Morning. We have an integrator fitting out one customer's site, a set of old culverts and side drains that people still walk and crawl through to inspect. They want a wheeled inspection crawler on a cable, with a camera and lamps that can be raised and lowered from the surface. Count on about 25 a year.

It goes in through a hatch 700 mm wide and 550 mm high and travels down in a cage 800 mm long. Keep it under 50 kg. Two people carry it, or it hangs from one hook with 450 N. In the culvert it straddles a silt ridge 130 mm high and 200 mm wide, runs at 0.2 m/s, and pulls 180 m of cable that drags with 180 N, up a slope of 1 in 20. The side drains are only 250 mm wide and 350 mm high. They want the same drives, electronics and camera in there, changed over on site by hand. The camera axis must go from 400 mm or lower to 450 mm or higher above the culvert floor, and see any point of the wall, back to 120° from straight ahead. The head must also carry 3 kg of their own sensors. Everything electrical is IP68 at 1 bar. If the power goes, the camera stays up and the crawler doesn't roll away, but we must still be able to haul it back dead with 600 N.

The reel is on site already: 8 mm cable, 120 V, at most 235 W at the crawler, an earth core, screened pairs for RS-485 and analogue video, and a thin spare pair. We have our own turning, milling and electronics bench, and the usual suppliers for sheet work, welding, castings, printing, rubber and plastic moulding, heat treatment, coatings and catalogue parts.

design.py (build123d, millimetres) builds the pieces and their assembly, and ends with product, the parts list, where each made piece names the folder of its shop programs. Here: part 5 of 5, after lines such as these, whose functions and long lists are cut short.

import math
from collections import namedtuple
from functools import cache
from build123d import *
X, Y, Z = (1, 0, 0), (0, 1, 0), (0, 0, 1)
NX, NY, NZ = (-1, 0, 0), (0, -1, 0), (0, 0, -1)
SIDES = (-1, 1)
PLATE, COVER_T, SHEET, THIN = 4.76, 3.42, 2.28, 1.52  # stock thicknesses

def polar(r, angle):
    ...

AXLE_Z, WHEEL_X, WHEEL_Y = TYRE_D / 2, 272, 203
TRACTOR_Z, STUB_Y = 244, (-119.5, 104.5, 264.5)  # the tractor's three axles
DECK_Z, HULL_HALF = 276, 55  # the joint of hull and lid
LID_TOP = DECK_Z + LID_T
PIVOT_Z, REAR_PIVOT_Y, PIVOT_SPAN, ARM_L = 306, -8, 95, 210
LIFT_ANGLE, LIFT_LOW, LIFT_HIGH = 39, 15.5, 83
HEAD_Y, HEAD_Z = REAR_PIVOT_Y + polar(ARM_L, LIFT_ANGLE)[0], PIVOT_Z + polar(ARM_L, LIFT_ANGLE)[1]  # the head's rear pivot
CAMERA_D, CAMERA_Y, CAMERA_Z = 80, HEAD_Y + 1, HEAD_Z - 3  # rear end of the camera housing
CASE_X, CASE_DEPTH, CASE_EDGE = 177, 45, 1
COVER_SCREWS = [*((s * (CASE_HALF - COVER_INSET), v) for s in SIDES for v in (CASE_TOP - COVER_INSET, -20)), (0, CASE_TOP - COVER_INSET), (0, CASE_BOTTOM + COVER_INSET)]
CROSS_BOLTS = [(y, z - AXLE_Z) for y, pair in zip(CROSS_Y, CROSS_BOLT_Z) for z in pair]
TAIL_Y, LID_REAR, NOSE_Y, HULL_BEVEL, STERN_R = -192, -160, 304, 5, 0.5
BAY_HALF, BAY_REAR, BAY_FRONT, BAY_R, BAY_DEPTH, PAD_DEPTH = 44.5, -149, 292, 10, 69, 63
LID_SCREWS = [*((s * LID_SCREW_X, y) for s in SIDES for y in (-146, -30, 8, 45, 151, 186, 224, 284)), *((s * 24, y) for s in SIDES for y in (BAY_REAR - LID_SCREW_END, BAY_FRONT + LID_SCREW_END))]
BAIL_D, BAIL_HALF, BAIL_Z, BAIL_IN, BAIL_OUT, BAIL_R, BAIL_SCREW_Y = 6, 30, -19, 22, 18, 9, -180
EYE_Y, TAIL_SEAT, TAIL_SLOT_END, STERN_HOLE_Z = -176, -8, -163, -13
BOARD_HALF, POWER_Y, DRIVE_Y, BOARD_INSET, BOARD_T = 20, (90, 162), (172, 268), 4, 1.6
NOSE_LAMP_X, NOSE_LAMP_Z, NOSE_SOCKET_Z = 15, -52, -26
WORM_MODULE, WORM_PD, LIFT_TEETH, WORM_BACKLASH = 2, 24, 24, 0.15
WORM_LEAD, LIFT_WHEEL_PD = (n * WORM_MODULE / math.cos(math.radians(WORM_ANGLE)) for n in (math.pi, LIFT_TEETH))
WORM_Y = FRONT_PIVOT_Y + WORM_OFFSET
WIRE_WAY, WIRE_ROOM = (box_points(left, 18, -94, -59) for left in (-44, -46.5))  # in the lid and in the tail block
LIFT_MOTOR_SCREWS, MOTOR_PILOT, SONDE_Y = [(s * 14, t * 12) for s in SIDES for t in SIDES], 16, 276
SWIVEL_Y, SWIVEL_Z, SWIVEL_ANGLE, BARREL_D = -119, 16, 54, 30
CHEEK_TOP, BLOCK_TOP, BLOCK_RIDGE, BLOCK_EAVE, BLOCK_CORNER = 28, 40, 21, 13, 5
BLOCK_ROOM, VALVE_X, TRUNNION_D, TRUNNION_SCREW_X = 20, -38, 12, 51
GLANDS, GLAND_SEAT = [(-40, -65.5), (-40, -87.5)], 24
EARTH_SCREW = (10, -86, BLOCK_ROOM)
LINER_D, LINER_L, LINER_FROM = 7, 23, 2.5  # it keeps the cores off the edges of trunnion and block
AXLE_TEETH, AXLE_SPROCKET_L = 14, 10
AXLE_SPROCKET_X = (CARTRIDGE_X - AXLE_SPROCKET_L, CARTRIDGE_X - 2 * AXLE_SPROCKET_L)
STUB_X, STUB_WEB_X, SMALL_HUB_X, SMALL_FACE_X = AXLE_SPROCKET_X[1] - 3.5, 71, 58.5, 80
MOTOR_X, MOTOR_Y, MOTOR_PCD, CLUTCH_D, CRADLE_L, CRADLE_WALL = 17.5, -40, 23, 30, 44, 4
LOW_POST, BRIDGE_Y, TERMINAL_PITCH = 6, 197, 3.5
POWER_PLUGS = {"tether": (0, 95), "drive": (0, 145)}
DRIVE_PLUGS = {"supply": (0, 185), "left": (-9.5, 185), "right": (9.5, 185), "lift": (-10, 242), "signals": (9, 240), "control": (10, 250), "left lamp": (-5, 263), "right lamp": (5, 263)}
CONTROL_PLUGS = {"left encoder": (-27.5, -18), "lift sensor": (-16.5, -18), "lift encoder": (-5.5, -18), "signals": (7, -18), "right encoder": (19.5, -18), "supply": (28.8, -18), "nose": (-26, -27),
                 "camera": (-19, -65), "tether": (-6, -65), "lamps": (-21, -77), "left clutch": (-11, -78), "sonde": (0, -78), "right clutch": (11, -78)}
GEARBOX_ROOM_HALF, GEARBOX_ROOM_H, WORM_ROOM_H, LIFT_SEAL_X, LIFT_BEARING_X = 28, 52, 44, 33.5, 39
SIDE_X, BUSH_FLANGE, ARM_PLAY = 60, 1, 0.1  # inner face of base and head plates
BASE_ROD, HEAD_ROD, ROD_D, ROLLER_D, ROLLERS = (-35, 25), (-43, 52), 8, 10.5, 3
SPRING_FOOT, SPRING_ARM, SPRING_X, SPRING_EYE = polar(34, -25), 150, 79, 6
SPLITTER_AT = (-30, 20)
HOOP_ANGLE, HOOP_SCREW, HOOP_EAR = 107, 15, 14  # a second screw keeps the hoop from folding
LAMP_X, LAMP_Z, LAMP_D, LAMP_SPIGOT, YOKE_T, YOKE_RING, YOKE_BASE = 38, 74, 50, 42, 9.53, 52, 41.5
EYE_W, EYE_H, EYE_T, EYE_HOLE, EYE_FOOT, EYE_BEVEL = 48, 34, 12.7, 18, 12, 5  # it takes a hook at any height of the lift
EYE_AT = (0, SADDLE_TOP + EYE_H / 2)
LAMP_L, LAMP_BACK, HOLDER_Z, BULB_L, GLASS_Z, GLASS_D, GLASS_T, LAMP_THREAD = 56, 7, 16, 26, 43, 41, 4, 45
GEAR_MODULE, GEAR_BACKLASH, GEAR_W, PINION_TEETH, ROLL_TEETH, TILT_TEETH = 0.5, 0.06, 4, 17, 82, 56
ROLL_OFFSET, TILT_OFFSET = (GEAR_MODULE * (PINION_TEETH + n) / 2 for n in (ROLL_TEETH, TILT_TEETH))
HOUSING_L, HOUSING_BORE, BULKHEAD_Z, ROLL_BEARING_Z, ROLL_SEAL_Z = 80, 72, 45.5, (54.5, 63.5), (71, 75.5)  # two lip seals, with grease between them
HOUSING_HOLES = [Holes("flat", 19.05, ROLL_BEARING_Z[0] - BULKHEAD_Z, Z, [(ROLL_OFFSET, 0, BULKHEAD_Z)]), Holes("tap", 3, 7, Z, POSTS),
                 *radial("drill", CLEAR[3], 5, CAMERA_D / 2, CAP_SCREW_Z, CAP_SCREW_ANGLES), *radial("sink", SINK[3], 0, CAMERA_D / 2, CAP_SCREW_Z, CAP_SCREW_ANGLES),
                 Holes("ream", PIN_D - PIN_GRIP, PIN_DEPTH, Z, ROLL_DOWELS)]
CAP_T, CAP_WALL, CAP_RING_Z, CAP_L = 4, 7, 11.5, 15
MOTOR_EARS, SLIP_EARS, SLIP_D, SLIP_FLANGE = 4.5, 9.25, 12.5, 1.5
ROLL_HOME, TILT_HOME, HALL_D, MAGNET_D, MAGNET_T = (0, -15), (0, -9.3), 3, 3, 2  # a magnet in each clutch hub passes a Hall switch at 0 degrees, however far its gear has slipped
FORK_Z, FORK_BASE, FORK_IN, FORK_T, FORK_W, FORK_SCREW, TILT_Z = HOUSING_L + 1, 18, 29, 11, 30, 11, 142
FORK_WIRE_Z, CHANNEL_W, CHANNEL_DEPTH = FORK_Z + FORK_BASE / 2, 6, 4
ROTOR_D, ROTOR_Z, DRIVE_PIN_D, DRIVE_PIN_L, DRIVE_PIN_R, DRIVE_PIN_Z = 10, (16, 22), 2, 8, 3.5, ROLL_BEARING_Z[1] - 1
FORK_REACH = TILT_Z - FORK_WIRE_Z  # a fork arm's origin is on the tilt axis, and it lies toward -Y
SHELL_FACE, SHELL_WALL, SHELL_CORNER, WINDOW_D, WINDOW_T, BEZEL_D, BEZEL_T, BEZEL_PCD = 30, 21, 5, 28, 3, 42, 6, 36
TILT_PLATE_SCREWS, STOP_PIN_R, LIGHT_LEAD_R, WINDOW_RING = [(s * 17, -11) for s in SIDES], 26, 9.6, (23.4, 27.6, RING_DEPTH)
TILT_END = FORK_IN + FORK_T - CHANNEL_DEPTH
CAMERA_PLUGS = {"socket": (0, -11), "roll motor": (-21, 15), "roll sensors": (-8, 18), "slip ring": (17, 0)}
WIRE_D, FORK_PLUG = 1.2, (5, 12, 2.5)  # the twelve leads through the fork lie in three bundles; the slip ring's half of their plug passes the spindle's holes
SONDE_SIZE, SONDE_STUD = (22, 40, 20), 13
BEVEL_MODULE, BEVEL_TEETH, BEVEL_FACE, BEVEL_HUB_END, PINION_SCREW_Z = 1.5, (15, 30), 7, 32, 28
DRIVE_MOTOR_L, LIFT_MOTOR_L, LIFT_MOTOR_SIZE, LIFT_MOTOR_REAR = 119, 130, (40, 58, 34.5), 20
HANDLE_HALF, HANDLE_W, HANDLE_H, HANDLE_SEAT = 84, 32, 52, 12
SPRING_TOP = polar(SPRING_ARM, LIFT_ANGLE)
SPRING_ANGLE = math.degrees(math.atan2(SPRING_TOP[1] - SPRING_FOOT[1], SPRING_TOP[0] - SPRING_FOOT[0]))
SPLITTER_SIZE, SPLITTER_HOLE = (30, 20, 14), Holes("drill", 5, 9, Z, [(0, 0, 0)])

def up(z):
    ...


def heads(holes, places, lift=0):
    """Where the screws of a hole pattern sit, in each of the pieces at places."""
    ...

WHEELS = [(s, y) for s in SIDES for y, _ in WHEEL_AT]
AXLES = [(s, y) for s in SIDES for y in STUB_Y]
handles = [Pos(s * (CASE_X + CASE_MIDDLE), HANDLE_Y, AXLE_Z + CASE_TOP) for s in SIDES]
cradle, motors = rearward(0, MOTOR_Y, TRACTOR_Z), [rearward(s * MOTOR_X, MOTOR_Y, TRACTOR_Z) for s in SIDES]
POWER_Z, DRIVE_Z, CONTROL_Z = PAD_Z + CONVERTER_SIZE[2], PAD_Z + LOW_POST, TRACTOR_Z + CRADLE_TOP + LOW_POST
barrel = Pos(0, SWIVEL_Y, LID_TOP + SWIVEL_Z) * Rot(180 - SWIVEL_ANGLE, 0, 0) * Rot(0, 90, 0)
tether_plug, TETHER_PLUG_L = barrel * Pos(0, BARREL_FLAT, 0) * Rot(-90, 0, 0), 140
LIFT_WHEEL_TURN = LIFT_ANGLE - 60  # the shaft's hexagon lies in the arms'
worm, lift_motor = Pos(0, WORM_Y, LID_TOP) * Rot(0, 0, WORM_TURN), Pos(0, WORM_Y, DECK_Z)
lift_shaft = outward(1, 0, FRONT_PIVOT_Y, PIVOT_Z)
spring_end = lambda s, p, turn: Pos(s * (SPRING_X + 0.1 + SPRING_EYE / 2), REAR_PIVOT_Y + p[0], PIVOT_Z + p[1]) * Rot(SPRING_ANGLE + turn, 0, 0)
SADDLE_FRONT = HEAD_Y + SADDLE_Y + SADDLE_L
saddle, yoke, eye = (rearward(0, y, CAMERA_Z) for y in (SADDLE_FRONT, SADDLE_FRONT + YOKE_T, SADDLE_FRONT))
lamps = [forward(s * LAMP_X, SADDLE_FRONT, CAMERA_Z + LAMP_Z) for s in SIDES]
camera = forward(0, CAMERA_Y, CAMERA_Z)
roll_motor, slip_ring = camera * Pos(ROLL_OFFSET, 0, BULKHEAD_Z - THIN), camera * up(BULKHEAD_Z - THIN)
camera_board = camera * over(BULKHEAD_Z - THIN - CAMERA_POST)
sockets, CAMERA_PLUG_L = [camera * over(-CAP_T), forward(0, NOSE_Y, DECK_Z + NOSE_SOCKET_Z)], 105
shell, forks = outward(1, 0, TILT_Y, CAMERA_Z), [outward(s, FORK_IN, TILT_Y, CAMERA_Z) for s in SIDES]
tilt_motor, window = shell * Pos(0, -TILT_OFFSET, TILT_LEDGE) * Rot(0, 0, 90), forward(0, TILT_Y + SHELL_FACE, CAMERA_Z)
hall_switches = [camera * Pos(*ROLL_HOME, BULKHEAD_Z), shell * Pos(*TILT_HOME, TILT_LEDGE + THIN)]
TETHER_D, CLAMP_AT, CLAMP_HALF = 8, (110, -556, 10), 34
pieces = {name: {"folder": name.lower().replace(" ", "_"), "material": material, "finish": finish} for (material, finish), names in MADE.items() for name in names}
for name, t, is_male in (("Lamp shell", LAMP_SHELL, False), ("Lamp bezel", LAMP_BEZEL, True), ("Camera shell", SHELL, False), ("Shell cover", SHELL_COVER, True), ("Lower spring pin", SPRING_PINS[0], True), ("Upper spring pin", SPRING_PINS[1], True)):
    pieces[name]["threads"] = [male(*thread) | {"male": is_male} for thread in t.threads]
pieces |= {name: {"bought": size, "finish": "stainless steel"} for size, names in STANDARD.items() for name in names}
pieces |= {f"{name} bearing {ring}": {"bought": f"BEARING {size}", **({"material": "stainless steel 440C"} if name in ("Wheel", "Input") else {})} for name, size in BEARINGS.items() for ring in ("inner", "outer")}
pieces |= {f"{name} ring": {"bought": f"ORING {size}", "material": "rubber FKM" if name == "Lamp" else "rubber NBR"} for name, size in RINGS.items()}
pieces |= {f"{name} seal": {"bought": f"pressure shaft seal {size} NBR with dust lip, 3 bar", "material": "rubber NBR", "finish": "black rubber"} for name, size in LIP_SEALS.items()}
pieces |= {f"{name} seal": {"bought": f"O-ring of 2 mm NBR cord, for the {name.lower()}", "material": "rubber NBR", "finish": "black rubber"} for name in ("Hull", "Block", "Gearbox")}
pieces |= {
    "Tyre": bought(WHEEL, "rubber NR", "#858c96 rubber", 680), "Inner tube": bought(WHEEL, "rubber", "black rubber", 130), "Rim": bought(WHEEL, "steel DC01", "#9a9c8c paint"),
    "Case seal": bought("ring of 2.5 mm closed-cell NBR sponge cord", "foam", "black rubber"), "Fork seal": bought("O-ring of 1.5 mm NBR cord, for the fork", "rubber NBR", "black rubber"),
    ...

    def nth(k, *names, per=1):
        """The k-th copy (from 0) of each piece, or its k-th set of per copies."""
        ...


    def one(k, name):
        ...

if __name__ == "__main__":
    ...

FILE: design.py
    def hinge(name, on, moves, at, axis, **more):
        return {"name": name, "type": "hinge", "on": on, "moves": moves, "at": list(at), "axis": list(axis), **more}

    def spot(place):
        return list(place.position)

    HANDS, STATIONS = ("left", "right"), ("rear axle", "middle axle", "front axle")
    WHEEL_NAMES = [f"{hand} {end} wheel" for hand in HANDS for end in ("rear", "front")]
    CASES = ("Left case-1", "Right case-1")
    bodies, joints, joins, couples, loops = {"frame": ["Hull-1"]}, [], [], [], []

    def pressed(name, k, shaft, seat):  # journals are k5 and lip seals oversize, but both are drawn at their nominal size
        joins.extend([[one(k, f"{name} bearing inner"), shaft, "press"], [one(k, f"{name} bearing outer"), seat, "press"]])

    def axle_of(k):
        return one(k // 3, "Drive axle") if k % 3 == 0 else one(k - k // 3 - 1, "Stub axle")

    def sprockets_of(k):
        return [one(4 * (k // 3) + i, "Axle sprocket") for i in ((0,), (1, 2), (3,))[k % 3]]

    for k, (name, (s, y)) in enumerate(zip(WHEEL_NAMES, WHEELS)):
        bodies[name] = [*nth(k, "Wheel shaft", "Wheel sprocket", "Wheel hub", "Hub washer", "Hub bolt", "Rim", "Inner tube", "Tyre"), *nth(k, "Wheel bearing inner", "Wheel spacer", "Wheel key", per=2),
                        *nth(k, "Wheel bolt", per=4), *nth(4 + k, "End washer", "End screw")]
        joints.append(hinge(name, "frame", name, (s * WHEEL_X, y, AXLE_Z), X))
        joins.append([*nth(k, "Wheel seal", "Wheel carrier"), "press"])
        joins.append([one(k, "Case plug"), one(k // 2, "Case cover"), "press"])
        for i in (0, 1):
            pressed("Wheel", 2 * k + i, one(k, "Wheel shaft"), one(k, "Wheel carrier"))
    for k, (s, y) in enumerate(AXLES):
        h, name = k // 3, f"{HANDS[k // 3]} {STATIONS[k % 3]}"
        bodies[name] = [axle_of(k), *sprockets_of(k), *nth(k, "Axle clip", "Small hub", "Small tyre"), *nth(k, "Axle bearing inner", per=2)]
        if k % 3:
            bodies[name] += nth(k - h - 1, "End washer", "End screw") + nth(h, "Axle spacer") * (k % 3 == 2)
        else:
            bodies[name] += [*nth(h, "Bevel gear", "Wheel collar", "Collar screw", "Coupling sleeve", "Coupling core", "Coupling clip", "Input shaft", "Slinger", "Slinger screw", "Input key", "Input sprocket", "Input washer", "Input screw"), *nth(h, "Input bearing inner", per=2)]
        joints.append(hinge(name, "frame", name, (s * HULL_HALF, y, TRACTOR_Z), X))
        joins += [[*nth(k, "Axle seal", "Axle cartridge"), "press"], [*nth(k, "Gas seal", "Axle cartridge"), "press"], [*nth(k, "Small tyre", "Small hub"), "glue"], [one(k, "Axle clip"), axle_of(k), "snap"]]
        for i in (0, 1):
            pressed("Axle", 2 * k + i, axle_of(k), one(k, "Axle cartridge"))
    for h, (hand, s) in enumerate(zip(HANDS, SIDES)):
        rear, axle, first = WHEEL_NAMES[2 * h], f"{hand} rear axle", 4 * h
        bodies[f"{hand} motor"] = nth(h, "Drive motor output", "Clutch rotor", "Bevel pinion", "Pinion key", "Pinion screw")
        bodies[f"{hand} spring rod"], bodies[f"{hand} spring"] = nth(h, "Gas spring rod"), nth(h, "Gas spring")
        joints += [hinge(f"{hand} motor", "frame", f"{hand} motor", spot(motors[h]), Y),
                   hinge(f"{hand} spring foot", "frame", f"{hand} spring rod", spot(spring_end(s, SPRING_FOOT, 0)), X),
                   {"name": f"{hand} spring", "type": "slide", "on": f"{hand} spring rod", "moves": f"{hand} spring", "at": spot(spring_end(s, SPRING_FOOT, 0)), "axis": [0, *polar(1, SPRING_ANGLE)]}]
        loops.append({"between": [f"{hand} spring", "rear arms"], "at": spot(spring_end(s, SPRING_TOP, 0)), "axis": list(X)})
        couples += [
            {"follows": axle, "drive": rear, "between": [one(h, "Input sprocket"), one(2 * h, "Wheel sprocket")], "belt": one(h, "Rear chain")},
            {"follows": WHEEL_NAMES[2 * h + 1], "drive": axle, "between": [one(2 * h + 1, "Wheel sprocket"), one(h, "Input sprocket")], "belt": one(h, "Front chain")},
            {"follows": f"{hand} middle axle", "drive": axle, "between": [one(first + 1, "Axle sprocket"), one(first, "Axle sprocket")], "belt": one(h, "Long axle chain")},
            {"follows": f"{hand} front axle", "drive": f"{hand} middle axle", "between": [one(first + 3, "Axle sprocket"), one(first + 2, "Axle sprocket")], "belt": one(h, "Short axle chain")},
            {"follows": f"{hand} motor", "drive": axle, "ratio": -s * BEVEL_TEETH[1] / BEVEL_TEETH[0], "between": nth(h, "Bevel pinion", "Bevel gear")},
        ]
        joins.append([one(2 * h, "Input bearing outer"), one(h, "Input boss"), "press"])  # its inner ring slides on the shaft, so that the boss draws off
        pressed("Input", 2 * h + 1, one(h, "Input shaft"), CASES[h])
        pressed("Lift", h, "Lift shaft-1", "Lift gearbox-1")
        pressed("Roll", h, "Roll spindle-1", "Camera housing-1")
        pressed("Tilt", h, ("Tilt trunnion-1", "Tilt spindle-1")[h], ("Camera shell-1", "Shell cover-1")[h])
        joins += [[*nth(h, "Input seal", "Input boss"), "press"], [one(4 + h, "Case plug"), CASES[h], "press"], [one(h, "Lift seal"), "Lift gearbox-1", "press"],
                  [one(6 + h, "Gas seal"), "Lift gearbox-1", "press"], [one(h, "Worm bush"), ("Lid-1", "Lift gearbox-1")[h], "press"], [one(6 + h, "Case plug"), one(h, "Case cover"), "press"],
                  [*nth(h, "Coupling core", "Coupling sleeve"), "press"], [*nth(h, "Coupling clip", "Input shaft"), "snap"],
                  *([one(k, "Dowel"), piece, "press"] for k, piece in ((h, "Hull-1"), (2 + h, "Lift gearbox-1"), (4 + 2 * h, CASES[h]), (5 + 2 * h, CASES[h]))),
                  [one(h, "Hall switch"), ("Roll plate-1", "Tilt plate-1")[h], "glue"], [one(h, "Home magnet"), ("Roll hub-1", "Tilt hub-1")[h], "glue"],
                  *([name, ("Camera housing-1", "Camera shell-1")[h], "press"] for name in nth(h, "Plate dowel", per=2)), [one(h, "Roll seal"), "Camera housing-1", "press"],
                  [one(h, "Tilt seal"), ("Camera shell-1", "Shell cover-1")[h], "press"], [*nth(h, "Camera pinion", "Camera motor output"), "glue"],
                  [*nth(h, "Bulb holder", "Lamp shell"), "glue"], [*nth(h, "Bulb", "Bulb holder"), "press"],  # ceramic cement, and the holder's spring contacts
                  *([name, one(h, "Base plate"), "press"] for name in nth(h, "Base spacer", per=2)),
                  [one(2 * h, "Spring clip"), one(h, "Lower spring pin"), "snap"], [one(2 * h + 1, "Spring clip"), one(h, "Upper spring pin"), "snap"],
                  *([one(3 * h + i, "Pivot bush"), one(h, arm), "press"] for i, arm in enumerate(("Rear arm", "Rear arm", "Front arm")))]
    joins += [["Fork plug-1", "Fork arm-1", "glue"], ["Gap pad-1", "Hull-1", "glue"], ["Wire liner-1", "Swivel trunnion-1", "press"], ["Sensor dowel-1", "Lift gearbox-1", "press"], ["Lift clip-1", "Lift shaft-1", "snap"],
              ["Seal sleeve-1", "Roll spindle-1", "glue"], ["Drive pin-1", "Roll spindle-1", "press"], ["Roll lining-1", "Roll hub-1", "glue"], ["Tilt lining-1", "Tilt hub-1", "glue"], ["Stop pin-1", "Camera shell-1", "press"],
              ["Light ring-1", "Camera shell-1", "glue"], ["Camera housing-1", "Camera saddle-1", "clamp"], ["Camera housing-1", "Camera strap-1", "clamp"]]
    both = lambda *names: nth(0, *names, per=2)
    bodies |= {
        "swivel": nth(0, "Swivel barrel", "Tether socket", "Tether plug", "Tether boot"),
        "worm": nth(0, "Lift motor output", "Lift worm"),
        "front arms": [*nth(0, "Lift shaft", "Lift wheel", "Lift clip", "Lift sensor rotor", "Sensor screw"), *both("Front arm", "Lift bearing inner", "Lift key"), *nth(4, "End washer", "End screw", per=2), "Pivot bush-3", "Pivot bush-6"],
        "rear arms": ["Hoop-1", *both("Rear arm", "Upper spring pin", "Hoop screw"), "Spring clip-2", "Spring clip-4", "Pivot nut-9", "Pivot nut-10", *(one(k, "Pivot bush") for k in (0, 1, 3, 4))],
        "head": [*both("Head plate", "Strap screw", "Yoke screw", "Eye screw", "Lamp shell", "Lamp screw", "Bulb holder", "Bulb", "Lamp ring", "Lamp glass", "Lamp bezel", "Camera motor screw", "Slip ring screw", "Roll bearing outer", "Roll seal", "Plate dowel"),
                 *nth(0, "Camera saddle", "Camera strap", "Lamp splitter", "Lamp yoke", "Lifting eye", "Camera housing", "Camera cap", "Cap ring", "Socket", "Camera plug", "Camera boot", "Roll plate", "Camera board", "Camera motor", "Hall switch", "Slip ring", "Splitter screw"),
                 *nth(0, "Cap screw", "Camera post", per=3), *nth(0, "Head screw", per=5), "Cross rod-2", *nth(1, "Roller", per=3), *nth(1, "Rod screw", "Gland", per=2), *(one(k, "Board screw") for k in (8, 9, 10)),
                 *(one(k, name) for name in ("Pivot screw", "Pivot nut") for k in (1, 2, 4, 5)), *nth(2, "Mount screw", "Blanking screw", per=2)],
        "fork": [*nth(0, "Roll spindle", "Seal sleeve", "Sleeve ring", "Drive pin", "Slip ring rotor", "Roll hub", "Roll lining", "Roll spring", "Roll shim", "Fork seal", "Fork ring", "Fork plug"),
                 *nth(0, "Tilt trunnion", "Tilt ring", "Tilt spindle", "Tilt hub", "Tilt lining", "Tilt spring", "Tilt hub washer", "Tilt hub screw"),
                 *nth(0, "Roll gear", "Tilt gear"),
                 *both("Home magnet", "Fork arm", "Fork cover", "Fork set screw", "Roll bearing inner", "Tilt bearing inner"), *nth(0, "Roll gear screw", "Fork screw", "Fork cover screw", per=4)],
        "camera": [*nth(0, "Camera shell", "Shell cover", "Shell ring", "Stop pin", "Tilt plate", "Camera module", "Light ring", "Window ring", "Window", "Window bezel"), "Camera motor-2", "Hall switch-2", *nth(1, "Camera motor screw", "Plate dowel", per=2),
                   *both("Tilt bearing outer", "Tilt seal", "Tilt plate screw"), *nth(0, "Bezel screw", per=4)],
        "roll pinion": nth(0, "Camera motor output", "Camera pinion"),
        "tilt pinion": nth(1, "Camera motor output", "Camera pinion"),
    }
    SWIVEL_RANGE, LIFT_RANGE = [-47, 49], [LIFT_LOW - LIFT_ANGLE, LIFT_HIGH - LIFT_ANGLE]
    joints += [
        hinge("lift", "frame", "front arms", spot(lift_shaft), X, range=LIFT_RANGE),
        hinge("worm", "frame", "worm", spot(worm), Z),
        hinge("rear arms", "frame", "rear arms", (0, REAR_PIVOT_Y, PIVOT_Z), X),
        hinge("head", "front arms", "head", (0, HEAD_Y + PIVOT_SPAN, HEAD_Z), X),
        hinge("camera roll", "head", "fork", spot(camera), Y),
        hinge("camera tilt", "fork", "camera", spot(shell), X, range=[-135, 135]),
        hinge("roll pinion", "head", "roll pinion", spot(roll_motor), Y),
        hinge("tilt pinion", "camera", "tilt pinion", spot(tilt_motor), X),
        hinge("tether swivel", "frame", "swivel", spot(barrel), X, range=SWIVEL_RANGE, holds_by=["Trunnion ring-1", "Swivel barrel-1"]),  # the tether sets its angle, and the O-rings only damp it
    ]
    loops.append({"between": ["rear arms", "head"], "at": [0, HEAD_Y, HEAD_Z], "axis": list(X)})
    couples += [
        {"follows": "worm", "drive": "lift", "ratio": -LIFT_TEETH, "between": ["Lift worm-1", "Lift wheel-1"]},
        {"follows": "roll pinion", "drive": "camera roll", "ratio": -ROLL_TEETH / PINION_TEETH, "between": ["Camera pinion-1", "Roll gear-1"]},
        {"follows": "tilt pinion", "drive": "camera tilt", "ratio": TILT_TEETH / PINION_TEETH, "between": ["Camera pinion-2", "Tilt gear-1"]},
    ]

    # ------------------------------------------------------------ order of assembly
    def put(names, way=None, travel=None, **more):
        return {"put": [names] if isinstance(names, str) else names, **({"from": list(way), "travel": travel} if way else {}), **more}

    def put_bearing(name, k, way, travel=40):
        return put(nth(k, f"{name} bearing inner", f"{name} bearing outer"), way, travel)

    def group(name, *steps):
        return {"group": name, "steps": list(steps)}

    def at_heads(names, places, travel=25):
        """One step a screw, each along its own axis."""
        return [put(name, Plane(place).z_dir, travel) for name, place in zip(names, places)]

    OUT, IN = (NX, X), (X, NX)

    def axle_steps(k):
        """The outer bearing is pressed onto the bare axle; both then go into the cartridge, with the inner bearing on the anvil, and the water seal follows."""
        out, inner = OUT[k // 3], IN[k // 3]
        return [group(f"axle {k}", put(axle_of(k)), put_bearing("Axle", 2 * k + 1, inner, 50)),
                group(f"cartridge {k}", put(one(k, "Axle cartridge")), put_bearing("Axle", 2 * k, inner), put(one(k, "Gas seal"), out, 30), put(f"@axle {k}", out, 70), put(one(k, "Axle seal"), out, 45),
                      put(one(k, "Cartridge ring"), inner, 45)),
                put(f"@cartridge {k}", out, 50), put(nth(k, "Cartridge screw", per=4), out, 25)]

    def down_and_out(name, h, shift):
        return put(name, path=[[IN[h][0] * shift, 0, 0], [0, 0, 75]])

    def chain_steps(h, row):
        """An endless chain goes on with its two sprockets."""
        chain = one(h, ("Long axle chain", "Short axle chain")[row])
        return [group(chain.lower(), put(nth(2 * h + row, "Axle sprocket", per=2)), put(chain, in_place="wound")), down_and_out(f"@{chain.lower()}", h, AXLE_SPROCKET_X[row] + AXLE_SPROCKET_L + 0.5 - STUB_X)]

    order = [
        put("Hull-1"), *(step for k in range(len(AXLES)) for step in axle_steps(k)), put(both("Chain rail"), Z, 75), put(nth(0, "Rail screw", per=4), Z, 80),
        *(step for h in (0, 1) for step in (*chain_steps(h, 0), down_and_out(one(h, "Bevel gear"), h, 15), put(one(3 * h, "Axle clip"), Z, 60))),
        *(group(f"pinion {h}", put(one(h, "Bevel pinion")), put(one(h, "Pinion screw"), (Z, NZ)[h], 15)) for h in (0, 1)),
        group("drive", put("Motor cradle-1"), *(step for h in (0, 1) for step in (
            put(nth(h, "Drive motor", "Drive motor output"), Y, 30), put(nth(h, "Motor screw", per=4), NY, 55), put(nth(h, "Clutch", "Clutch rotor"), NY, 50), put(one(h, "Clutch screw"), Z, 15),
            put(one(h, "Pinion key"), (NZ, Z)[h], 3), put(f"@pinion {h}", NY, 25)))),
        put("@drive", path=[[0, 3, 0.5], [0, 8, 1], [0, 0, 80]]), put(both("Dowel"), Z, 80), put(nth(0, "Cradle screw", per=3), Z, 80),
        *(step for h in (0, 1) for step in (down_and_out(one(h, "Axle spacer"), h, 24), *chain_steps(h, 1), put([one(3 * h + k, "Axle clip") for k in (1, 2)], Z, 60),
                                            down_and_out(one(h, "Chain guard"), h, 14.5), put(nth(h, "Guard screw", per=2), Z, 80))),
        group("power", put("Converter-1"), put("Power board-1", Z, 10)), put("@power", Z, 80), put(nth(0, "Converter screw", per=4), Z, 80),
        put(nth(0, "Low post", per=8), Z, 80), put("Gap pad-1", Z, 80), put("Drive board-1", Z, 70), put("Control board-1", Z, 30), put(nth(0, "Board screw", per=8), Z, 70),
        put(both("Nose lamp"), Y, 25), put("Socket-2", Y, 25), put("Socket cap-1", Y, 20), put("Towing bail-1", NY, 35), put(both("Bail screw"), Z, 30), put("Tow eye-1", Z, 25), put("Hull seal-1", Z, 15),
        group("lid", put("Lid-1"), put("Nose plate-1", Y, 15), put(both("Nose plate screw"), Y, 15), put("Sonde-1", Z, 20), put("Sonde nut-1", NZ, 15), put("Worm bush-1", Z, 45),
              group("gearbox", put("Lift gearbox-1"), put("Worm bush-2", NZ, 55), put([*nth(1, "Dowel", per=2), "Sensor dowel-1"], NZ, 55), put(nth(0, "Lift sensor", "Lift sensor rotor"), NZ, 55), put("Lift wheel-1", NZ, 60),
                    group("lift shaft", put("Lift shaft-1"), *(put(key, (0, *polar(1, LIFT_WHEEL_TURN + s * 90)), 10) for key, s in zip(both("Lift key"), SIDES))), put("@lift shaft", X, 140),
                    put("Lift clip-1", NZ, 50), put("Sensor screw-1", (0, *polar(1, LIFT_WHEEL_TURN - 90)), 50), put(nth(0, "Mount screw", per=4), Z, 15),
                    *(step for h in (0, 1) for step in (put(one(6 + h, "Gas seal"), OUT[h], 45), put_bearing("Lift", h, OUT[h]), put(one(h, "Lift seal"), OUT[h], 30))),
                    put("Lift worm-1", NZ, 55, lead=WORM_LEAD, at=spot(worm)), put("Gearbox seal-1", NZ, 10)),
              put("@gearbox", Z, 45), put(nth(0, "Gearbox screw", per=4), NZ, 25), put(nth(0, "Lift motor", "Lift motor output"), NZ, 25), put(nth(0, "Lift motor screw", per=4), NZ, 45),
              group("tail block", put("Tail block-1"), put("Swivel barrel-1", NY, 45),
                    *(step for h in (0, 1) for step in (group(f"trunnion {h}", put(one(h, "Swivel trunnion")), put([*nth(h, "Trunnion ring", per=2), one(h, "Trunnion end ring")], IN[h], 50)), put(f"@trunnion {h}", OUT[h], 55))),
                    put(both("Trunnion screw"), Z, 15), put("Tether socket-1", Plane(tether_plug).z_dir, 20),  # its leads are drawn through the trunnion now, before the valve shuts their way
                    put("Wire liner-1", path=[[0, LINER_L + 1, 0], [0, 0, -30]]), put([*both("Gland", "Blanking screw"), "Roof screw-1"], Z, 25), put("Earth screw-1", NZ, 30), put("Fill valve-1", NY, 15), put("Block seal-1", NZ, 10)),
              put("@tail block", Z, 45), put(nth(0, "Block screw", per=4), NZ, 25)),
        put("@lid", Z, 80), put(nth(0, "Lid screw", per=len(LID_SCREWS)), Z, 20),
    ]
    for k in range(len(AXLES)):
        h = k // 3
        order += [group(f"small wheel {k}", put(one(k, "Small hub")), put(one(k, "Small tyre"), OUT[h], 30)), put(f"@small wheel {k}", OUT[h], 50)]
        order += [put(name, OUT[h], 25) for name in nth(k - h - 1, "End washer", "End screw")] if k % 3 else [put(one(h, "Wheel collar"), OUT[h], 30), put(one(h, "Collar screw"), NY, 20)]
    for h in (0, 1):
        out, inner = OUT[h], IN[h]
        order += [group(f"rear arm {h}", put(one(h, "Rear arm")), put([one(3 * h, "Pivot bush"), one(3 * h + 1, "Pivot bush")], inner, 15)),
                  group(f"front arm {h}", put(one(h, "Front arm")), put(one(3 * h + 2, "Pivot bush"), inner, 15)),
                  group(f"base {h}", put(one(h, "Base plate")), put(nth(h, "Base spacer", per=2), inner, 15), put(one(h, "Lower spring pin"), out, 20), put(one(6 + h, "Pivot nut"), inner, 20), put(f"@rear arm {h}", out, 15),
                        put([one(3 * h, "Pivot screw"), *nth(h, "Stop screw", per=2), one(2 + h, "Blanking screw")], out, 25), put([one(3 * h, "Pivot nut"), *nth(h, "Stop nut", per=2)], inner, 20)),
                  put(f"@base {h}", out, 50), put(nth(h, "Base knob", "Base screw"), out, 25)]
    rod_group = lambda k: group(f"rod {k}", put(one(k, "Cross rod")), *(put(name, X, 130) for name in nth(k, "Roller", per=ROLLERS)))
    motor_steps = lambda k, way: [put(nth(k, "Camera motor", "Camera motor output"), -Vector(way), 15), put(nth(k, "Camera motor screw", per=2), way, 15), put(nth(k, "Camera pinion", "Hall switch"), way, 15)]
    order += [
        rod_group(0), put("@rod 0", Z, 30), *(put(one(h, "Rod screw"), OUT[h], 20) for h in (0, 1)),
        group("shell", put("Camera shell-1"), put_bearing("Tilt", 0, NX, 15), put("Stop pin-1", NX, 15), put("Tilt trunnion-1", X, 75), put("Tilt seal-1", NX, 20), put("Tilt ring-1", NX, 20), put("Camera module-1", Y, 45),
              put("Light ring-1", Y, 15), put("Window ring-1", Y, 15), put("Window-1", Y, 15), put("Window bezel-1", Y, 15), put(nth(0, "Bezel screw", per=4), Y, 15),
              put(nth(1, "Plate dowel", per=2), X, 35), group("tilt drive", put("Tilt plate-1"), *motor_steps(1, X)), put("@tilt drive", X, 60), put(both("Tilt plate screw"), X, 35),
              group("tilt hub", put("Tilt hub-1"), put("Home magnet-2", NX, 10), put("Tilt lining-1", X, 10)),
              group("shell cover", put("Shell cover-1"), put_bearing("Tilt", 1, X, 15), put("Tilt spindle-1", NX, 30), put("Tilt seal-2", X, 20), put("Shell ring-1", NX, 20),
                    *(put(name, NX, 30) for name in ("Tilt spring-1", "Tilt gear-1", "@tilt hub", "Tilt hub washer-1", "Tilt hub screw-1"))), put("@shell cover", X, 25)),
        group("spindle", put("Roll spindle-1"), put("Drive pin-1", X, 15), put("Sleeve ring-1", NY, 35), put("Seal sleeve-1", NY, 35)),
        group("roll hub", put("Roll hub-1"), put("Home magnet-1", NY, 10), put("Roll lining-1", Y, 10)),
        group("camera", put("Camera housing-1"), put_bearing("Roll", 1, Y, 20), *(put(name, Y, 15) for name in both("Roll seal")), put(both("Plate dowel"), NY, 60), put("@spindle", Y, 35), put_bearing("Roll", 0, NY, 75),
              *(put(name, NY, 70) for name in ("Roll shim-1", "Roll spring-1", "Roll gear-1", "@roll hub")), put(nth(0, "Roll gear screw", per=4), NY, 70),
              group("roll drive", put("Roll plate-1"), *motor_steps(0, Y), put(nth(0, "Slip ring", "Slip ring rotor"), NY, 30), put(both("Slip ring screw"), NY, 15)), put("@roll drive", NY, 80),
              put(nth(0, "Camera post", per=3), NY, 60), put("Camera board-1", NY, 45), put([one(k, "Board screw") for k in (8, 9, 10)], NY, 45),
              group("cap", put("Camera cap-1"), put("Cap ring-1", Y, 15), put("Socket-1", NY, 20)), put("@cap", NY, 25), *at_heads(nth(0, "Cap screw", per=3), heads(HOUSING_HOLES[2:5], [camera]), 15),
              group("wired arm", put("Fork arm-1"), put("Fork ring-1", X, 10)), put("@wired arm", NX, 20), put("@shell", X, 80), put("Fork arm-2", X, 20), put(nth(0, "Fork plug", "Fork seal"), NX, 15),
              *(step for h in (0, 1) for step in (put(one(h, "Fork cover"), OUT[h], 15), put(nth(h, "Fork screw", "Fork cover screw", per=2), OUT[h], 25), put(one(h, "Fork set screw"), (Z, NZ)[h], 20)))),
        *(group(f"lamp {h}", put(one(h, "Lamp shell")), put(one(2 + h, "Gland"), NY, 15), *(put(name, Y, 70) for name in nth(h, "Bulb holder", "Bulb", "Lamp glass", "Lamp ring", "Lamp bezel"))) for h in (0, 1)),
        group("head", put("Camera saddle-1"), put(nth(2, "Mount screw", per=2), Z, 15), put(nth(2, "Blanking screw", per=2), NY, 15), put("Lamp yoke-1", Y, 20), put(both("Yoke screw"), Y, 25), put("Lifting eye-1", NY, 40), put(both("Eye screw"), NY, 25),
              put("@lamp 0", Y, 45), put("@lamp 1", Y, 45), put(both("Lamp screw"), Z, 15), put("@camera", NZ, 60), put("Camera strap-1", NZ, 60), put(both("Strap screw"), NZ, 30),
              *(step for h in (0, 1) for step in (put(one(h, "Head plate"), OUT[h], 20), put(nth(h, "Head screw", per=2), OUT[h], 20))),
              put("Lamp splitter-1", NY, 50), put("Splitter screw-1", Z, 15), put("Head screw-5", NX, 20), rod_group(1), put("@rod 1", NY, 40), *(put(one(2 + h, "Rod screw"), OUT[h], 20) for h in (0, 1))),
        put("@head", Z, 120),
    ]
    for h in (0, 1):
        out, inner = OUT[h], IN[h]
        order += [put(f"@front arm {h}", out, 25), *(put(name, out, 25) for name in nth(8 + h, "End washer", "End screw")), put([one(3 * h + i, "Pivot screw") for i in (1, 2)], out, 25),
                  put([one(3 * h + i, "Pivot nut") for i in (1, 2)], path=[[inner[0] * 8.7, 0, 0], [0, 0, -60]])]
    order += [put("Hoop-1", (0, *polar(1, HOOP_ANGLE)), 160), put(nth(0, "Camera plug", "Camera boot"), NY, 25),
              put("Rear cross plate-1", NZ, 50), put("Front cross plate-1", NZ, 50)]
    for h, (s, case) in enumerate(zip(SIDES, CASES)):
        out, inner, wheels = OUT[h], IN[h], (2 * h, 2 * h + 1)
        order += [
            put(nth(h, "Upper spring pin", "Hoop screw"), out, 20), put(one(8 + h, "Pivot nut"), inner, 12), put(nth(h, "Gas spring", "Gas spring rod"), out, 20), put(nth(h, "Spring clip", per=2), Y, 10), put(nth(h, "Clamp knob", per=2), out, 50),
            *(group(f"carrier {k}", put(one(k, "Wheel carrier")), put_bearing("Wheel", 2 * k, inner), put(one(2 * k + 1, "Wheel spacer"), out, 40), put_bearing("Wheel", 2 * k + 1, out), put(one(k, "Wheel seal"), out, 20),
                    put(one(k, "Carrier ring"), inner, 20), put(one(k, "Wheel shaft"), out, 80), put(one(2 * k, "Wheel spacer"), inner, 35), put(nth(k, "Wheel key", per=2), Y, 15)) for k in wheels),
            group(f"cover {h}", put(one(h, "Case cover")), put([one(k, "Case plug") for k in (*wheels, 6 + h)], inner, 10)),
            group(f"boss {h}", put(one(h, "Input boss")), put(one(h, "Input seal"), out, 25), put_bearing("Input", 2 * h, out, 20), put(one(h, "Boss ring"), out, 15)),
            group(f"chains {h}", put(one(h, "Input shaft")), put(one(h, "Input key"), Y, 15), put(one(h, "Input sprocket"), out, 45), put([one(k, "Wheel sprocket") for k in wheels], out, 45),
                  *(put(name, in_place="wound") for name in nth(h, "Front chain", "Rear chain"))),
            group(f"case {h}", put(case), put_bearing("Input", 2 * h + 1, inner, 50), put(nth(2 + h, "Dowel", per=2), inner, 15),
                  *(step for k in wheels for step in (put(f"@carrier {k}", out, 50), put(nth(k, "Carrier screw", per=4), out, 25))),
                  put(nth(h, "Tensioner bar", per=2), inner, 45), *(put(nth(h, name, per=4), inner, 50) for name in ("Tensioner washer", "Tensioner screw")), put(f"@chains {h}", inner, 50),
                  *(put(name, inner, 25) for k in wheels for name in nth(4 + k, "End washer", "End screw")), *(put(name, out, 20) for name in (*nth(h, "Input washer", "Input screw"), one(4 + h, "Case plug"))),
                  put(nth(h, "Tensioner", per=2), inner, 35), put(nth(h, "Tensioner pin", per=2), inner, 45),
                  put([one(h, "Case seal"), *nth(h, "Cover screw ring", per=len(COVER_SCREWS)), *nth(h, "Cross bolt ring", per=len(CROSS_BOLTS)), *nth(h, "Dowel ring", per=2)], inner, 10),
                  put(f"@cover {h}", inner, 80), put(nth(h, "Cover screw", per=len(COVER_SCREWS)), inner, 20), put(f"@boss {h}", inner, 80), put(nth(h, "Boss screw", per=4), inner, 20),
                  put(one(h, "Slinger"), inner, 55), put(one(h, "Slinger screw"), NY, 20),
                  put(nth(h, "Grease screw", per=3), Z, 15), put(one(h, "Drain screw"), NZ, 15), put(one(h, "Handle"), Z, 15), put(nth(h, "Handle screw", per=2), Z, 70)),
            group(f"coupling {h}", put(one(h, "Coupling core")), put(one(h, "Coupling sleeve"), inner, 35)),
            put(f"@coupling {h}", out, 25), put(f"@case {h}", out, 40), put(nth(h, "Cross bolt", per=4), out, 75), put(one(h, "Coupling clip"), Z, 25),
            *(step for k in wheels for step in (*(put(name, out, 40) for name in nth(k, "Wheel hub", "Hub washer", "Hub bolt")), put(nth(k, "Tyre", "Inner tube", "Rim"), out, 70), put(nth(k, "Wheel bolt", per=4), out, 50))),
        ]
    order += [put(nth(0, "Tether plug", "Tether boot"), Plane(tether_plug).z_dir, 20), put("Tether clamp-1", Z, 30)]

    # ------------------------------------------------------------ cables
    def marked(stretches):
        return [(body, Vector(p)) for body, *points in stretches for p in points]

    def hanging(d, finish, *stretches):
        """A cable that curves freely through its points; a stretch is a body and the points that it carries."""
        points = marked(stretches)
        ways = [(b[1] - a[1]).normalized() for a, b in zip(points, points[1:])]
        return {"d": d, "finish": finish, "through": [[body, list(p), list((a + b).normalized())] for (body, p), a, b in zip(points, ways[:1] + ways, ways + ways[-1:])]}

    def dressed(d, finish, *stretches):
        """A cable in straight runs, bent round its corners."""
        points = marked(stretches)
        ways = [(b[1] - a[1]).normalized() for a, b in zip(points, points[1:])]
        marks = [(*points[0], ways[0])]
        for (body, p), a, b in zip(points[1:], ways, ways[1:]):
            lead = BEND * d * math.tan(math.radians(a.get_angle(b)) / 2)
            marks += [(body, p - a * lead, a), (body, p + b * lead, b)][lead < 0.1:]
        return {"d": d, "finish": finish, "through": [[body, list(p), list(way)] for body, p, way in (*marks, (*points[-1], ways[-1]))]}

    def paired(d, *stretches):
        """A red and a black core, side by side."""
        return [dressed(d, colour, *((body, *(Vector(p) + Vector(s * d / 2, 0, s * d / 2) for p in points)) for body, *points in stretches)) for s, colour in zip(SIDES, ("red plastic", "black plastic"))]

    def out_of(jumper, core):
        """A core that comes through a jumper from its far end, and goes on where the sheath stops."""
        aside = Vector(core["through"][0][1][0] - jumper["through"][0][1][0], 0, 0)
        return core | {"through": [[body, list(Vector(p) + aside), list(-Vector(way))] for body, p, way in jumper["through"][:0:-1]] + core["through"]}

    def inside(place, *points):
        return [(place * Pos(*p)).position for p in points]

    def rising(name, high):
        """Out of a plug of the control board, up to a corner."""
        return (*CONTROL_PLUGS[name], CONTROL_Z + BOARD_T + 3), (*CONTROL_PLUGS[name], high)

    def clamped(plugs, z, name, way, out, dx=0):
        """Out of a screw terminal, along Y to a corner."""
        x, y = plugs[name]
        return (x + dx, y + way * 2, z + BOARD_T + 4), (x + dx, y + way * out, z + BOARD_T + 4)

    def plugged(plugs, z, name, high, dx=0):
        """Out of an upright plug, up to a corner."""
        x, y = plugs[name]
        return (x + dx, y, z + BOARD_T + 3), (x + dx, y, high)

    def from_tether(side, rise):
        """Out of the socket, through the left trunnion into the tail block."""
        axis = Vector(0, SWIVEL_Y + side, LID_TOP + SWIVEL_Z + rise)
        return ("swivel", axis + Plane(tether_plug).z_dir * 9, axis), ("frame", axis + Vector(VALVE_X + side, 0), (VALVE_X + side, WIRE_ROOM[0][1] + 6, axis.Z))

    def service_loop(x, y0, y1, low=279, high=296, pitch=4):
        """A turn under a dome, from y0 toward y1 and on: the slack with which the lid is lifted to reach the plugs."""
        return (x, y1, low), (x, y1, high), (x + pitch / 2, y0, high), (x + pitch, y0, low)

    def under_block(gland, far, name):
        """From a gland, twice round the wire room, to a plug."""
        x, y = gland
        turns = [(u, v, GLAND_IN - 6 - 1.5 * k) for k, (u, v) in enumerate([(x, y), (0, y), (0, far), (x + 7, far), (x + 7, y), (0, y), (0, far), (CONTROL_PLUGS[name][0], far)])]
        return (x, y, GLAND_IN), *turns, *rising(name, turns[-1][2] - 1.5)[::-1]

    BEND, JUMPER_D, LANE_Z, GREEN, BLACK, GREY = 3.4, 7, DECK_Z - 4.5, "#6fc873 rubber", "black rubber", "grey plastic"
    GLAND_IN, GLAND_OUT, CAP_LOOP_R, CAP_LOOP_Z = LID_TOP + BLOCK_ROOM, LID_TOP + CHEEK_TOP + 22, 16, 10.5
    SPLITTER = Vector(SPLITTER_SIZE[2] / 2 - SIDE_X, HEAD_Y + SPLITTER_AT[0], HEAD_Z + SPLITTER_AT[1])
    MOTOR_END, LIFT_MOTOR_END, CHANNEL_X = MOTOR_Y + DRIVE_MOTOR_L, WORM_Y - LIFT_MOTOR_REAR + LIFT_MOTOR_L, FORK_IN + FORK_T - 0.8
    FORK_PLUG_X = TILT_END + FORK_PLUG[2] / 2
    to_lamp = lambda k: inside(lamps[k], (0, 0, -42), (0, 0, LAMP_BACK + 2))
    to_clamp = lambda *along: [Vector(CLAMP_AT) + Vector(0, y) for y in along]
    from_sensor = [(10 - GEARBOX_ROOM_HALF, 74, 298), (-13, 70, 292), (-13, 70, LANE_Z), (-19, 44, LANE_Z), *service_loop(-19, 36, -4), *rising("lift sensor", 283)[::-1]]
    lamp_jumper = hanging(JUMPER_D, GREEN, ("frame", (*GLANDS[1], GLAND_IN), (*GLANDS[1], GLAND_OUT), (*GLANDS[1], GLAND_OUT + 4), (-28, -76, 364), (-20, -40, 376), (-22, 20, 374)),
                          ("head", (-24, 80, 381), (-38, 112, 402), SPLITTER - Vector(2, 0, 20), SPLITTER - Vector(2, 0, 10)))
    to_fork_plug = lambda dz: ("fork", *inside(camera, (0, dz, BULKHEAD_Z - THIN + ROTOR_Z[1]), (0, dz, FORK_WIRE_Z), (-CHANNEL_X, dz, FORK_WIRE_Z), (-FORK_PLUG_X, dz, TILT_Z - (FORK_REACH + FORK_PLUG[1]) / 2)))

    def from_socket(k):
        """From the cap's socket to the camera board, with a loose turn in the cap: the slack with which the cap is held 70 off to reach the plug."""
        aside, (x, y) = 1.4 * k, CAMERA_PLUGS["socket"]
        turn = [(*polar(CAP_LOOP_R + aside, angle), CAP_LOOP_Z) for angle in range(-45, 226, 45)]
        return "head", *inside(camera, (-aside, -aside, 10 - CAP_T), (-aside, -aside, CAP_LOOP_Z), *turn, (-x + aside, y - aside, CAP_LOOP_Z + 4)), *inside(camera_board, (x - aside, y, BOARD_T + 3))

    def to_shell(k, *ends):
        """From the fork's plug through the trunnion, and in a loose turn round the shell, which takes up the tilt."""
        dz, z = k * WIRE_D, k * WIRE_D - 11.7
        return ("fork", *inside(camera, (-FORK_PLUG_X, dz, TILT_Z - (FORK_REACH - FORK_PLUG[1]) / 2), (-CHANNEL_X, dz, TILT_Z))), ("camera", *inside(shell, (dz, 0, z), (17, 0, z), (15, 16, z), (-16, 16, z), *ends))

    # Rails. The surface unit, with its isolated supply, fuse, insulation monitor and latching stop button, feeds the tether; the stop button cuts the 120 V, and so all drives.
    # The clutches have a tether pair of their own and stay shut at a stop, while a relay drops and shorts both drive motors. Only the freewheel switch at the surface opens them, to haul the crawler back.
    #   0.42 A       constant current, backed by a 12 V 7 Ah battery (35 V at the surface, 24 V at the coils) -> freewheel switch -> 0.25 mm2 pair -> control board, apart from its circuit: diode, both clutches
    #   120 V 2.1 A  102 V at the crawler at its peak of 214 W, after 180 m of 0.75 mm2 cores (red, black; the earth core ends on the tail block) -> power board: fuse 4 A, clamp below 200 V, bleeder -> converter
    #   24 V 10 A    isolated, 8.1 A at the most, as the lift motor stays off while the crawler drives -> drive board: a DRV8874 bridge each for the left and right motor (2.1 A, limit 2.7 A), a DRV8871 for the lift motor (limit 0.78 A);
    #                fuse 0.5 A -> nose lamps (0.25 A); fuse 4 A -> control board: fuse 2.5 A and a FET for the two 24 V lamps in parallel (1.7 A), fuse 0.25 A for the sonde
    #   12 V 1 A     control board, fuse 1 A -> camera jumper and nose socket -> camera board: bridges for roll and tilt motor (limit 0.24 A), camera module, light ring; the last three through the slip ring
    #   3.3 V 0.1 A  on control and camera board: controllers, RS-485, video driver, inclinometer, pressure sensor, five encoders, two Hall switches, lift sensor
    # The tether's two screened pairs (RS-485 and balanced video) end on the control board, whose ground carries none of the tether's current. The drive bridges brake when commands cease, and during a reset.
    cables = [
        hanging(TETHER_D, "#8fd69a rubber", ("swivel", *inside(tether_plug, (0, 0, TETHER_PLUG_L), (0, 0, TETHER_PLUG_L + 6))),
                ("frame", (2, -248, 442), (10, -292, 420), (22, -323, 377), (46, -344, 315), (72, -359, 228), (95, -385, 130), (108, -430, 50), (110, -478, 17), *to_clamp(CLAMP_HALF + 6, CLAMP_HALF, -CLAMP_HALF, -CLAMP_HALF - 6), (107, -650, 5), (104, -730, 5))),
        hanging(5, "#d9dde2 plastic", ("frame", (0, EYE_Y - 7, 281), (8, -203, 276), (36, -220, 250), (78, -227, 203), (118, -262, 130), (130, -315, 64), (124, -396, 27), (119, -480, 16), (116, CLAMP_AT[1] + 27, 14))),  # relief rope
        hanging(4, "#d9dde2 plastic", ("frame", (-BAIL_HALF + 5, TAIL_Y - BAIL_OUT, DECK_Z + BAIL_Z + 5), (4, -218, 259), (36, -224, 246), (52, -227, 229))),  # its second leg, to the bail
        hanging(2.5, "black plastic", ("frame", (SIDE_X + PLATE, -26, 270), (90, -36, 282), (140, -62, 304), (CASE_X + 8, -88, 322))),  # hook-and-loop strap, drawn as a cord of its thickness
        hanging(JUMPER_D, GREEN, ("frame", (*GLANDS[0], GLAND_IN), (*GLANDS[0], GLAND_OUT), (*GLANDS[0], GLAND_OUT + 4), (-29, -74, 362), (-10, -78, 388), (9, -61, 418)),
                ("head", (11, -18, 432), *inside(sockets[0], (0, 0, CAMERA_PLUG_L + 10), (0, 0, CAMERA_PLUG_L)))),  # camera jumper
        lamp_jumper,
        dressed(5, BLACK, ("head", SPLITTER + Vector(0, 4, 10), SPLITTER + Vector(2, 8, 36), *to_lamp(0))),
        dressed(5, BLACK, ("head", SPLITTER + Vector(2, 11, 10), SPLITTER + Vector(8, 19, 32), (22, 150, 487), *to_lamp(1))),
        *(hanging(2, "stainless steel", ("head", (s * (LAMP_X + 24), 254, 503), (s * 65, 278, 496), (s * 66, 291, 473), (s * 65, 283, 451), (s * 62, 264, 442))) for s in SIDES),  # the lamps' safety wires
        *(dressed(1.7, colour, *from_tether(side, 0.9), ("frame", (11 + side, -80, 296), (11 + side, -72, 283), (11 + side, -63, 273.9), (11 + side, -38, 273.9), (11 + side, -30, 280), *service_loop(11 + side, -8, 38),
                                                       (13 + side, 20, 279), (13 + side, 40, LANE_Z - 3), *plugged(POWER_PLUGS, POWER_Z, "tether", LANE_Z - 3, 4.4 * side)[::-1])) for colour, side in (("red plastic", 0.9), ("black plastic", -0.9))),
        dressed(1.7, "#b9c93a plastic", *from_tether(0.9, -0.9), ("frame", (EARTH_SCREW[0] - 14, EARTH_SCREW[1], 297), (EARTH_SCREW[0] - 3, EARTH_SCREW[1], GLAND_IN - 1.2))),
        dressed(1.7, GREY, *from_tether(-0.9, -0.9), ("frame", (6, -90, 291), (6, -78, 289), (-30, -78, 287), (-30, -65, 285), *rising("tether", 283)[::-1])),
        *paired(1.3, ("frame", *under_block(GLANDS[0], -76, "camera"))),
        dressed(1.3, GREY, ("frame", *(Vector(p) + Vector(0, 1.3) for p in under_block(GLANDS[0], -76, "camera")))),
        *(out_of(lamp_jumper, core) for core in paired(1.3, ("frame", *under_block(GLANDS[1], -67, "lamps")))),
        *(dressed(2.2, colour, ("frame", *clamped(POWER_PLUGS, POWER_Z, "drive", 1, 20 + 2 * s, -s * TERMINAL_PITCH / 2), *clamped(DRIVE_PLUGS, DRIVE_Z, "supply", -1, 8 - 2 * s, s * TERMINAL_PITCH / 2)[::-1]))
          for s, colour in zip(SIDES, ("red plastic", "black plastic"))),  # the terminals face each other, so the cores cross
        *paired(1.5, ("frame", *plugged(DRIVE_PLUGS, DRIVE_Z, "control", LANE_Z), (28, 232, LANE_Z), (28, 36, LANE_Z), (28, 10, 286), *rising("supply", 286)[::-1])),
        dressed(2.4, GREY, ("frame", *plugged(DRIVE_PLUGS, DRIVE_Z, "signals", LANE_Z), (24, 228, LANE_Z), (24, 36, LANE_Z), (22, 8, 285), *rising("signals", 285)[::-1])),
        dressed(2.4, GREY, ("frame", *inside(sockets[1], (0, 0, -10), (0, 0, -30)), (-8, 258, LANE_Z), (-24, 238, LANE_Z), (-24, 36, LANE_Z), (-26, 6, 287), *rising("nose", 287)[::-1])),
        *paired(1.2, ("frame", (-6, LIFT_MOTOR_END, 266), (-6, LIFT_MOTOR_END + 5, 266), (-6, LIFT_MOTOR_END + 5, 296), (-8, 190, 296), (-10, 190, 280), (-12, LIFT_MOTOR_END + 4, 280), (-12, LIFT_MOTOR_END + 4, 262),
                      *plugged(DRIVE_PLUGS, DRIVE_Z, "lift", 246)[::-1])),
        dressed(2, GREY, ("frame", (-13, LIFT_MOTOR_END - 6, 263), (-19, LIFT_MOTOR_END - 12, LANE_Z), (-21.5, 180, LANE_Z), (-21.5, 90, LANE_Z), (-9, 44, LANE_Z), *service_loop(-9, 36, -4), *rising("lift encoder", 283)[::-1])),
        *paired(1, ("frame", *from_sensor)),
        dressed(1.3, GREY, ("frame", *(Vector(p) + Vector(-0.8, 0, 0.8) for p in from_sensor))),
        *paired(1, ("frame", (0, SONDE_Y, LID_TOP - SONDE_STUD), (0, SONDE_Y, 260), (-10, 262, 264), (-27.5, 244, LANE_Z), (-27.5, 44, LANE_Z), (2, 30, LANE_Z), *service_loop(2, 36, -4), (2, -36, 279), (2, -42, 274), (2, -62, 274),
                    (1, -68, 281), *rising("sonde", 281)[::-1])),
        *(lead for s, hand in zip(SIDES, HANDS) for lead in (
            *paired(1.5, ("frame", (s * MOTOR_X, MOTOR_END, 253), (s * 17, 87, 253), (s * 17, 87, 233), (s * 17, 162, 233), *clamped(DRIVE_PLUGS, DRIVE_Z, hand, -1, 9)[::-1])),
            dressed(2, GREY, ("frame", (s * 12, MOTOR_END, 248), (s * 12, MOTOR_END + 10, 248), (s * 14, MOTOR_END + 10, 265), (s * 20, 30, 265), (s * 22, 4, 282), *rising(f"{hand} encoder", 282)[::-1])),
            *paired(1, ("frame", (s * 11, MOTOR_Y - CRADLE_L - 2, 255), (s * 11, -92, 255), (s * 11, -91, 281), *rising(f"{hand} clutch", 281)[::-1])),
            *paired(1, ("frame", (s * NOSE_LAMP_X, BAY_FRONT + 1, DECK_Z + NOSE_LAMP_Z), (s * NOSE_LAMP_X, 284, DECK_Z + NOSE_LAMP_Z), (s * 10, 275, 234), *plugged(DRIVE_PLUGS, DRIVE_Z, f"{hand} lamp", 234)[::-1])))),
        *(dressed(1.3, colour, from_socket(k)) for k, colour in ((1, "red plastic"), (0, "black plastic"), (-1, GREY))),
        *paired(0.8, ("head", *inside(roll_motor, (0, 6, -29), (0, 15, -29)), *inside(camera_board, *((*CAMERA_PLUGS["roll motor"], BOARD_T + z) for z in (9, 3))))),
        dressed(1.5, GREY, ("head", *inside(roll_motor, (-5, 0, -31), (-11, 8, -31)), *inside(camera_board, *((*CAMERA_PLUGS["roll sensors"], BOARD_T + z) for z in (13, 3))))),
        dressed(1, GREY, ("head", *inside(hall_switches[0], (0, 0, -7), (0, 0, -11)), *inside(camera_board, (0, -1.8, -5), (0, -1.8, 11), *((*CAMERA_PLUGS["roll sensors"], z) for z in (11, BOARD_T + 3))))),
        dressed(2.2, GREY, ("head", *inside(slip_ring, (0, 0, -SLIP_FLANGE)), *inside(camera_board, (0, 0, 14), *((*CAMERA_PLUGS["slip ring"], z) for z in (14, BOARD_T + 3))))),
        *(dressed(WIRE_D, colour, to_fork_plug(k * WIRE_D)) for k, colour in ((-1, BLACK), (0, GREY), (1, "white plastic"))),
        dressed(WIRE_D, BLACK, *to_shell(-1, (-16, -3, -13), (0, -3, -13), (0, 5 - TILT_OFFSET, -13))),  # tilt motor and its encoder
        dressed(WIRE_D, GREY, *to_shell(0, (-19, 1, -11.7), (-15, -1.5, 0), (-7.4, -1.5, 0))),  # camera module
        dressed(WIRE_D, "white plastic", *to_shell(1, (-13, 5, -10.5), (0, 5, -LIGHT_LEAD_R), (0, SHELL_FACE - 3, -LIGHT_LEAD_R))),  # light ring
        dressed(0.8, GREY, ("camera", *inside(hall_switches[1], (0, 0, -7)), *inside(shell, (*TILT_HOME, -13)))),  # tilt's Hall switch, into the motor's bundle
    ]

    product = {
        "name": "Tethered wheeled inspection crawler",
        "yearly": 25,
        "pieces": pieces,
        "bodies": bodies,
        "joins": joins,
        "joints": joints,
        "stops": [*({"joint": "tether swivel", "at": at, "between": ["Tether plug-1", other]} for at, other in zip(SWIVEL_RANGE, ("Tail block-1", "Tow eye-1"))),
                  *({"joint": "lift", "at": at, "between": [arm, screw]} for at, arm, screw in zip(LIFT_RANGE, ("Front arm-1", "Rear arm-1"), both("Stop screw")))],
        "loops": loops,
        "couples": couples,
        "rolls": {"along": [0, 1, 0], "wheels": [[name, one(k, "Tyre")] for k, name in enumerate(WHEEL_NAMES)]},
        "drives": [
            *({"joint": WHEEL_NAMES[2 * h], "by": nth(h, "Drive motor", "Drive motor output"), "rated": 16, "peak": 20, "speed": 89} for h in (0, 1)),
            {"joint": "lift", "by": ["Lift motor-1", "Lift motor output-1"], "rated": 15, "peak": 25, "speed": 4},
            {"joint": "camera roll", "by": nth(0, "Camera motor", "Camera motor output"), "rated": 0.7, "peak": 1, "speed": 35},
            {"joint": "camera tilt", "by": nth(1, "Camera motor", "Camera motor output"), "rated": 0.45, "peak": 0.6, "speed": 40},
        ],
        "tools": [{"on": "Camera saddle-1", "at": [0, SADDLE_FRONT, CAMERA_Z], "payload_kg": 3}, {"on": "Window-1", "at": spot(window), "payload_kg": 0}],
        "cables": cables,
        "order": order,
        "show": [
            {"move": {"roll": 300}, "seconds": 1},  # the lift stays off while the crawler drives
            {"move": {"lift": -22}, "seconds": 0.5},
            {"light": True, "seconds": 0.3},
            {"move": {"lift": 42}, "seconds": 1.5},
            {"move": {"camera tilt": 90}, "seconds": 0.7},
            {"move": {"camera roll": 360}, "seconds": 1.5},
            {"move": {"lift": 0, "camera tilt": 0}, "seconds": 0.5},
            {"move": {"roll": 0}, "seconds": 1},
        ],
        "spec": {
            "grams": 42200,
            "volts": 120, "watts": 235,
            "ip": 68,  # hull, camera and lamps; the greased chain cases hold no current, have only stainless parts inside, and are drained after wading
            "loads": [{"on": "Tow eye-1", "newtons": 600, "way": list(NY), "at": [0, EYE_Y - 7, DECK_Z + TAIL_SEAT + 11]},
                      {"on": "Lifting eye-1", "newtons": 450, "way": list(Z), "at": spot(eye * Pos(EYE_AT[0], EYE_AT[1] + EYE_HOLE / 2, EYE_T / 2))},
                      {"on": "Handle-1", "newtons": 450, "way": list(Z), "at": spot(handles[0] * up(HANDLE_H - 15))}, {"in": "Hull-1", "bar": 1}],
        },
    }
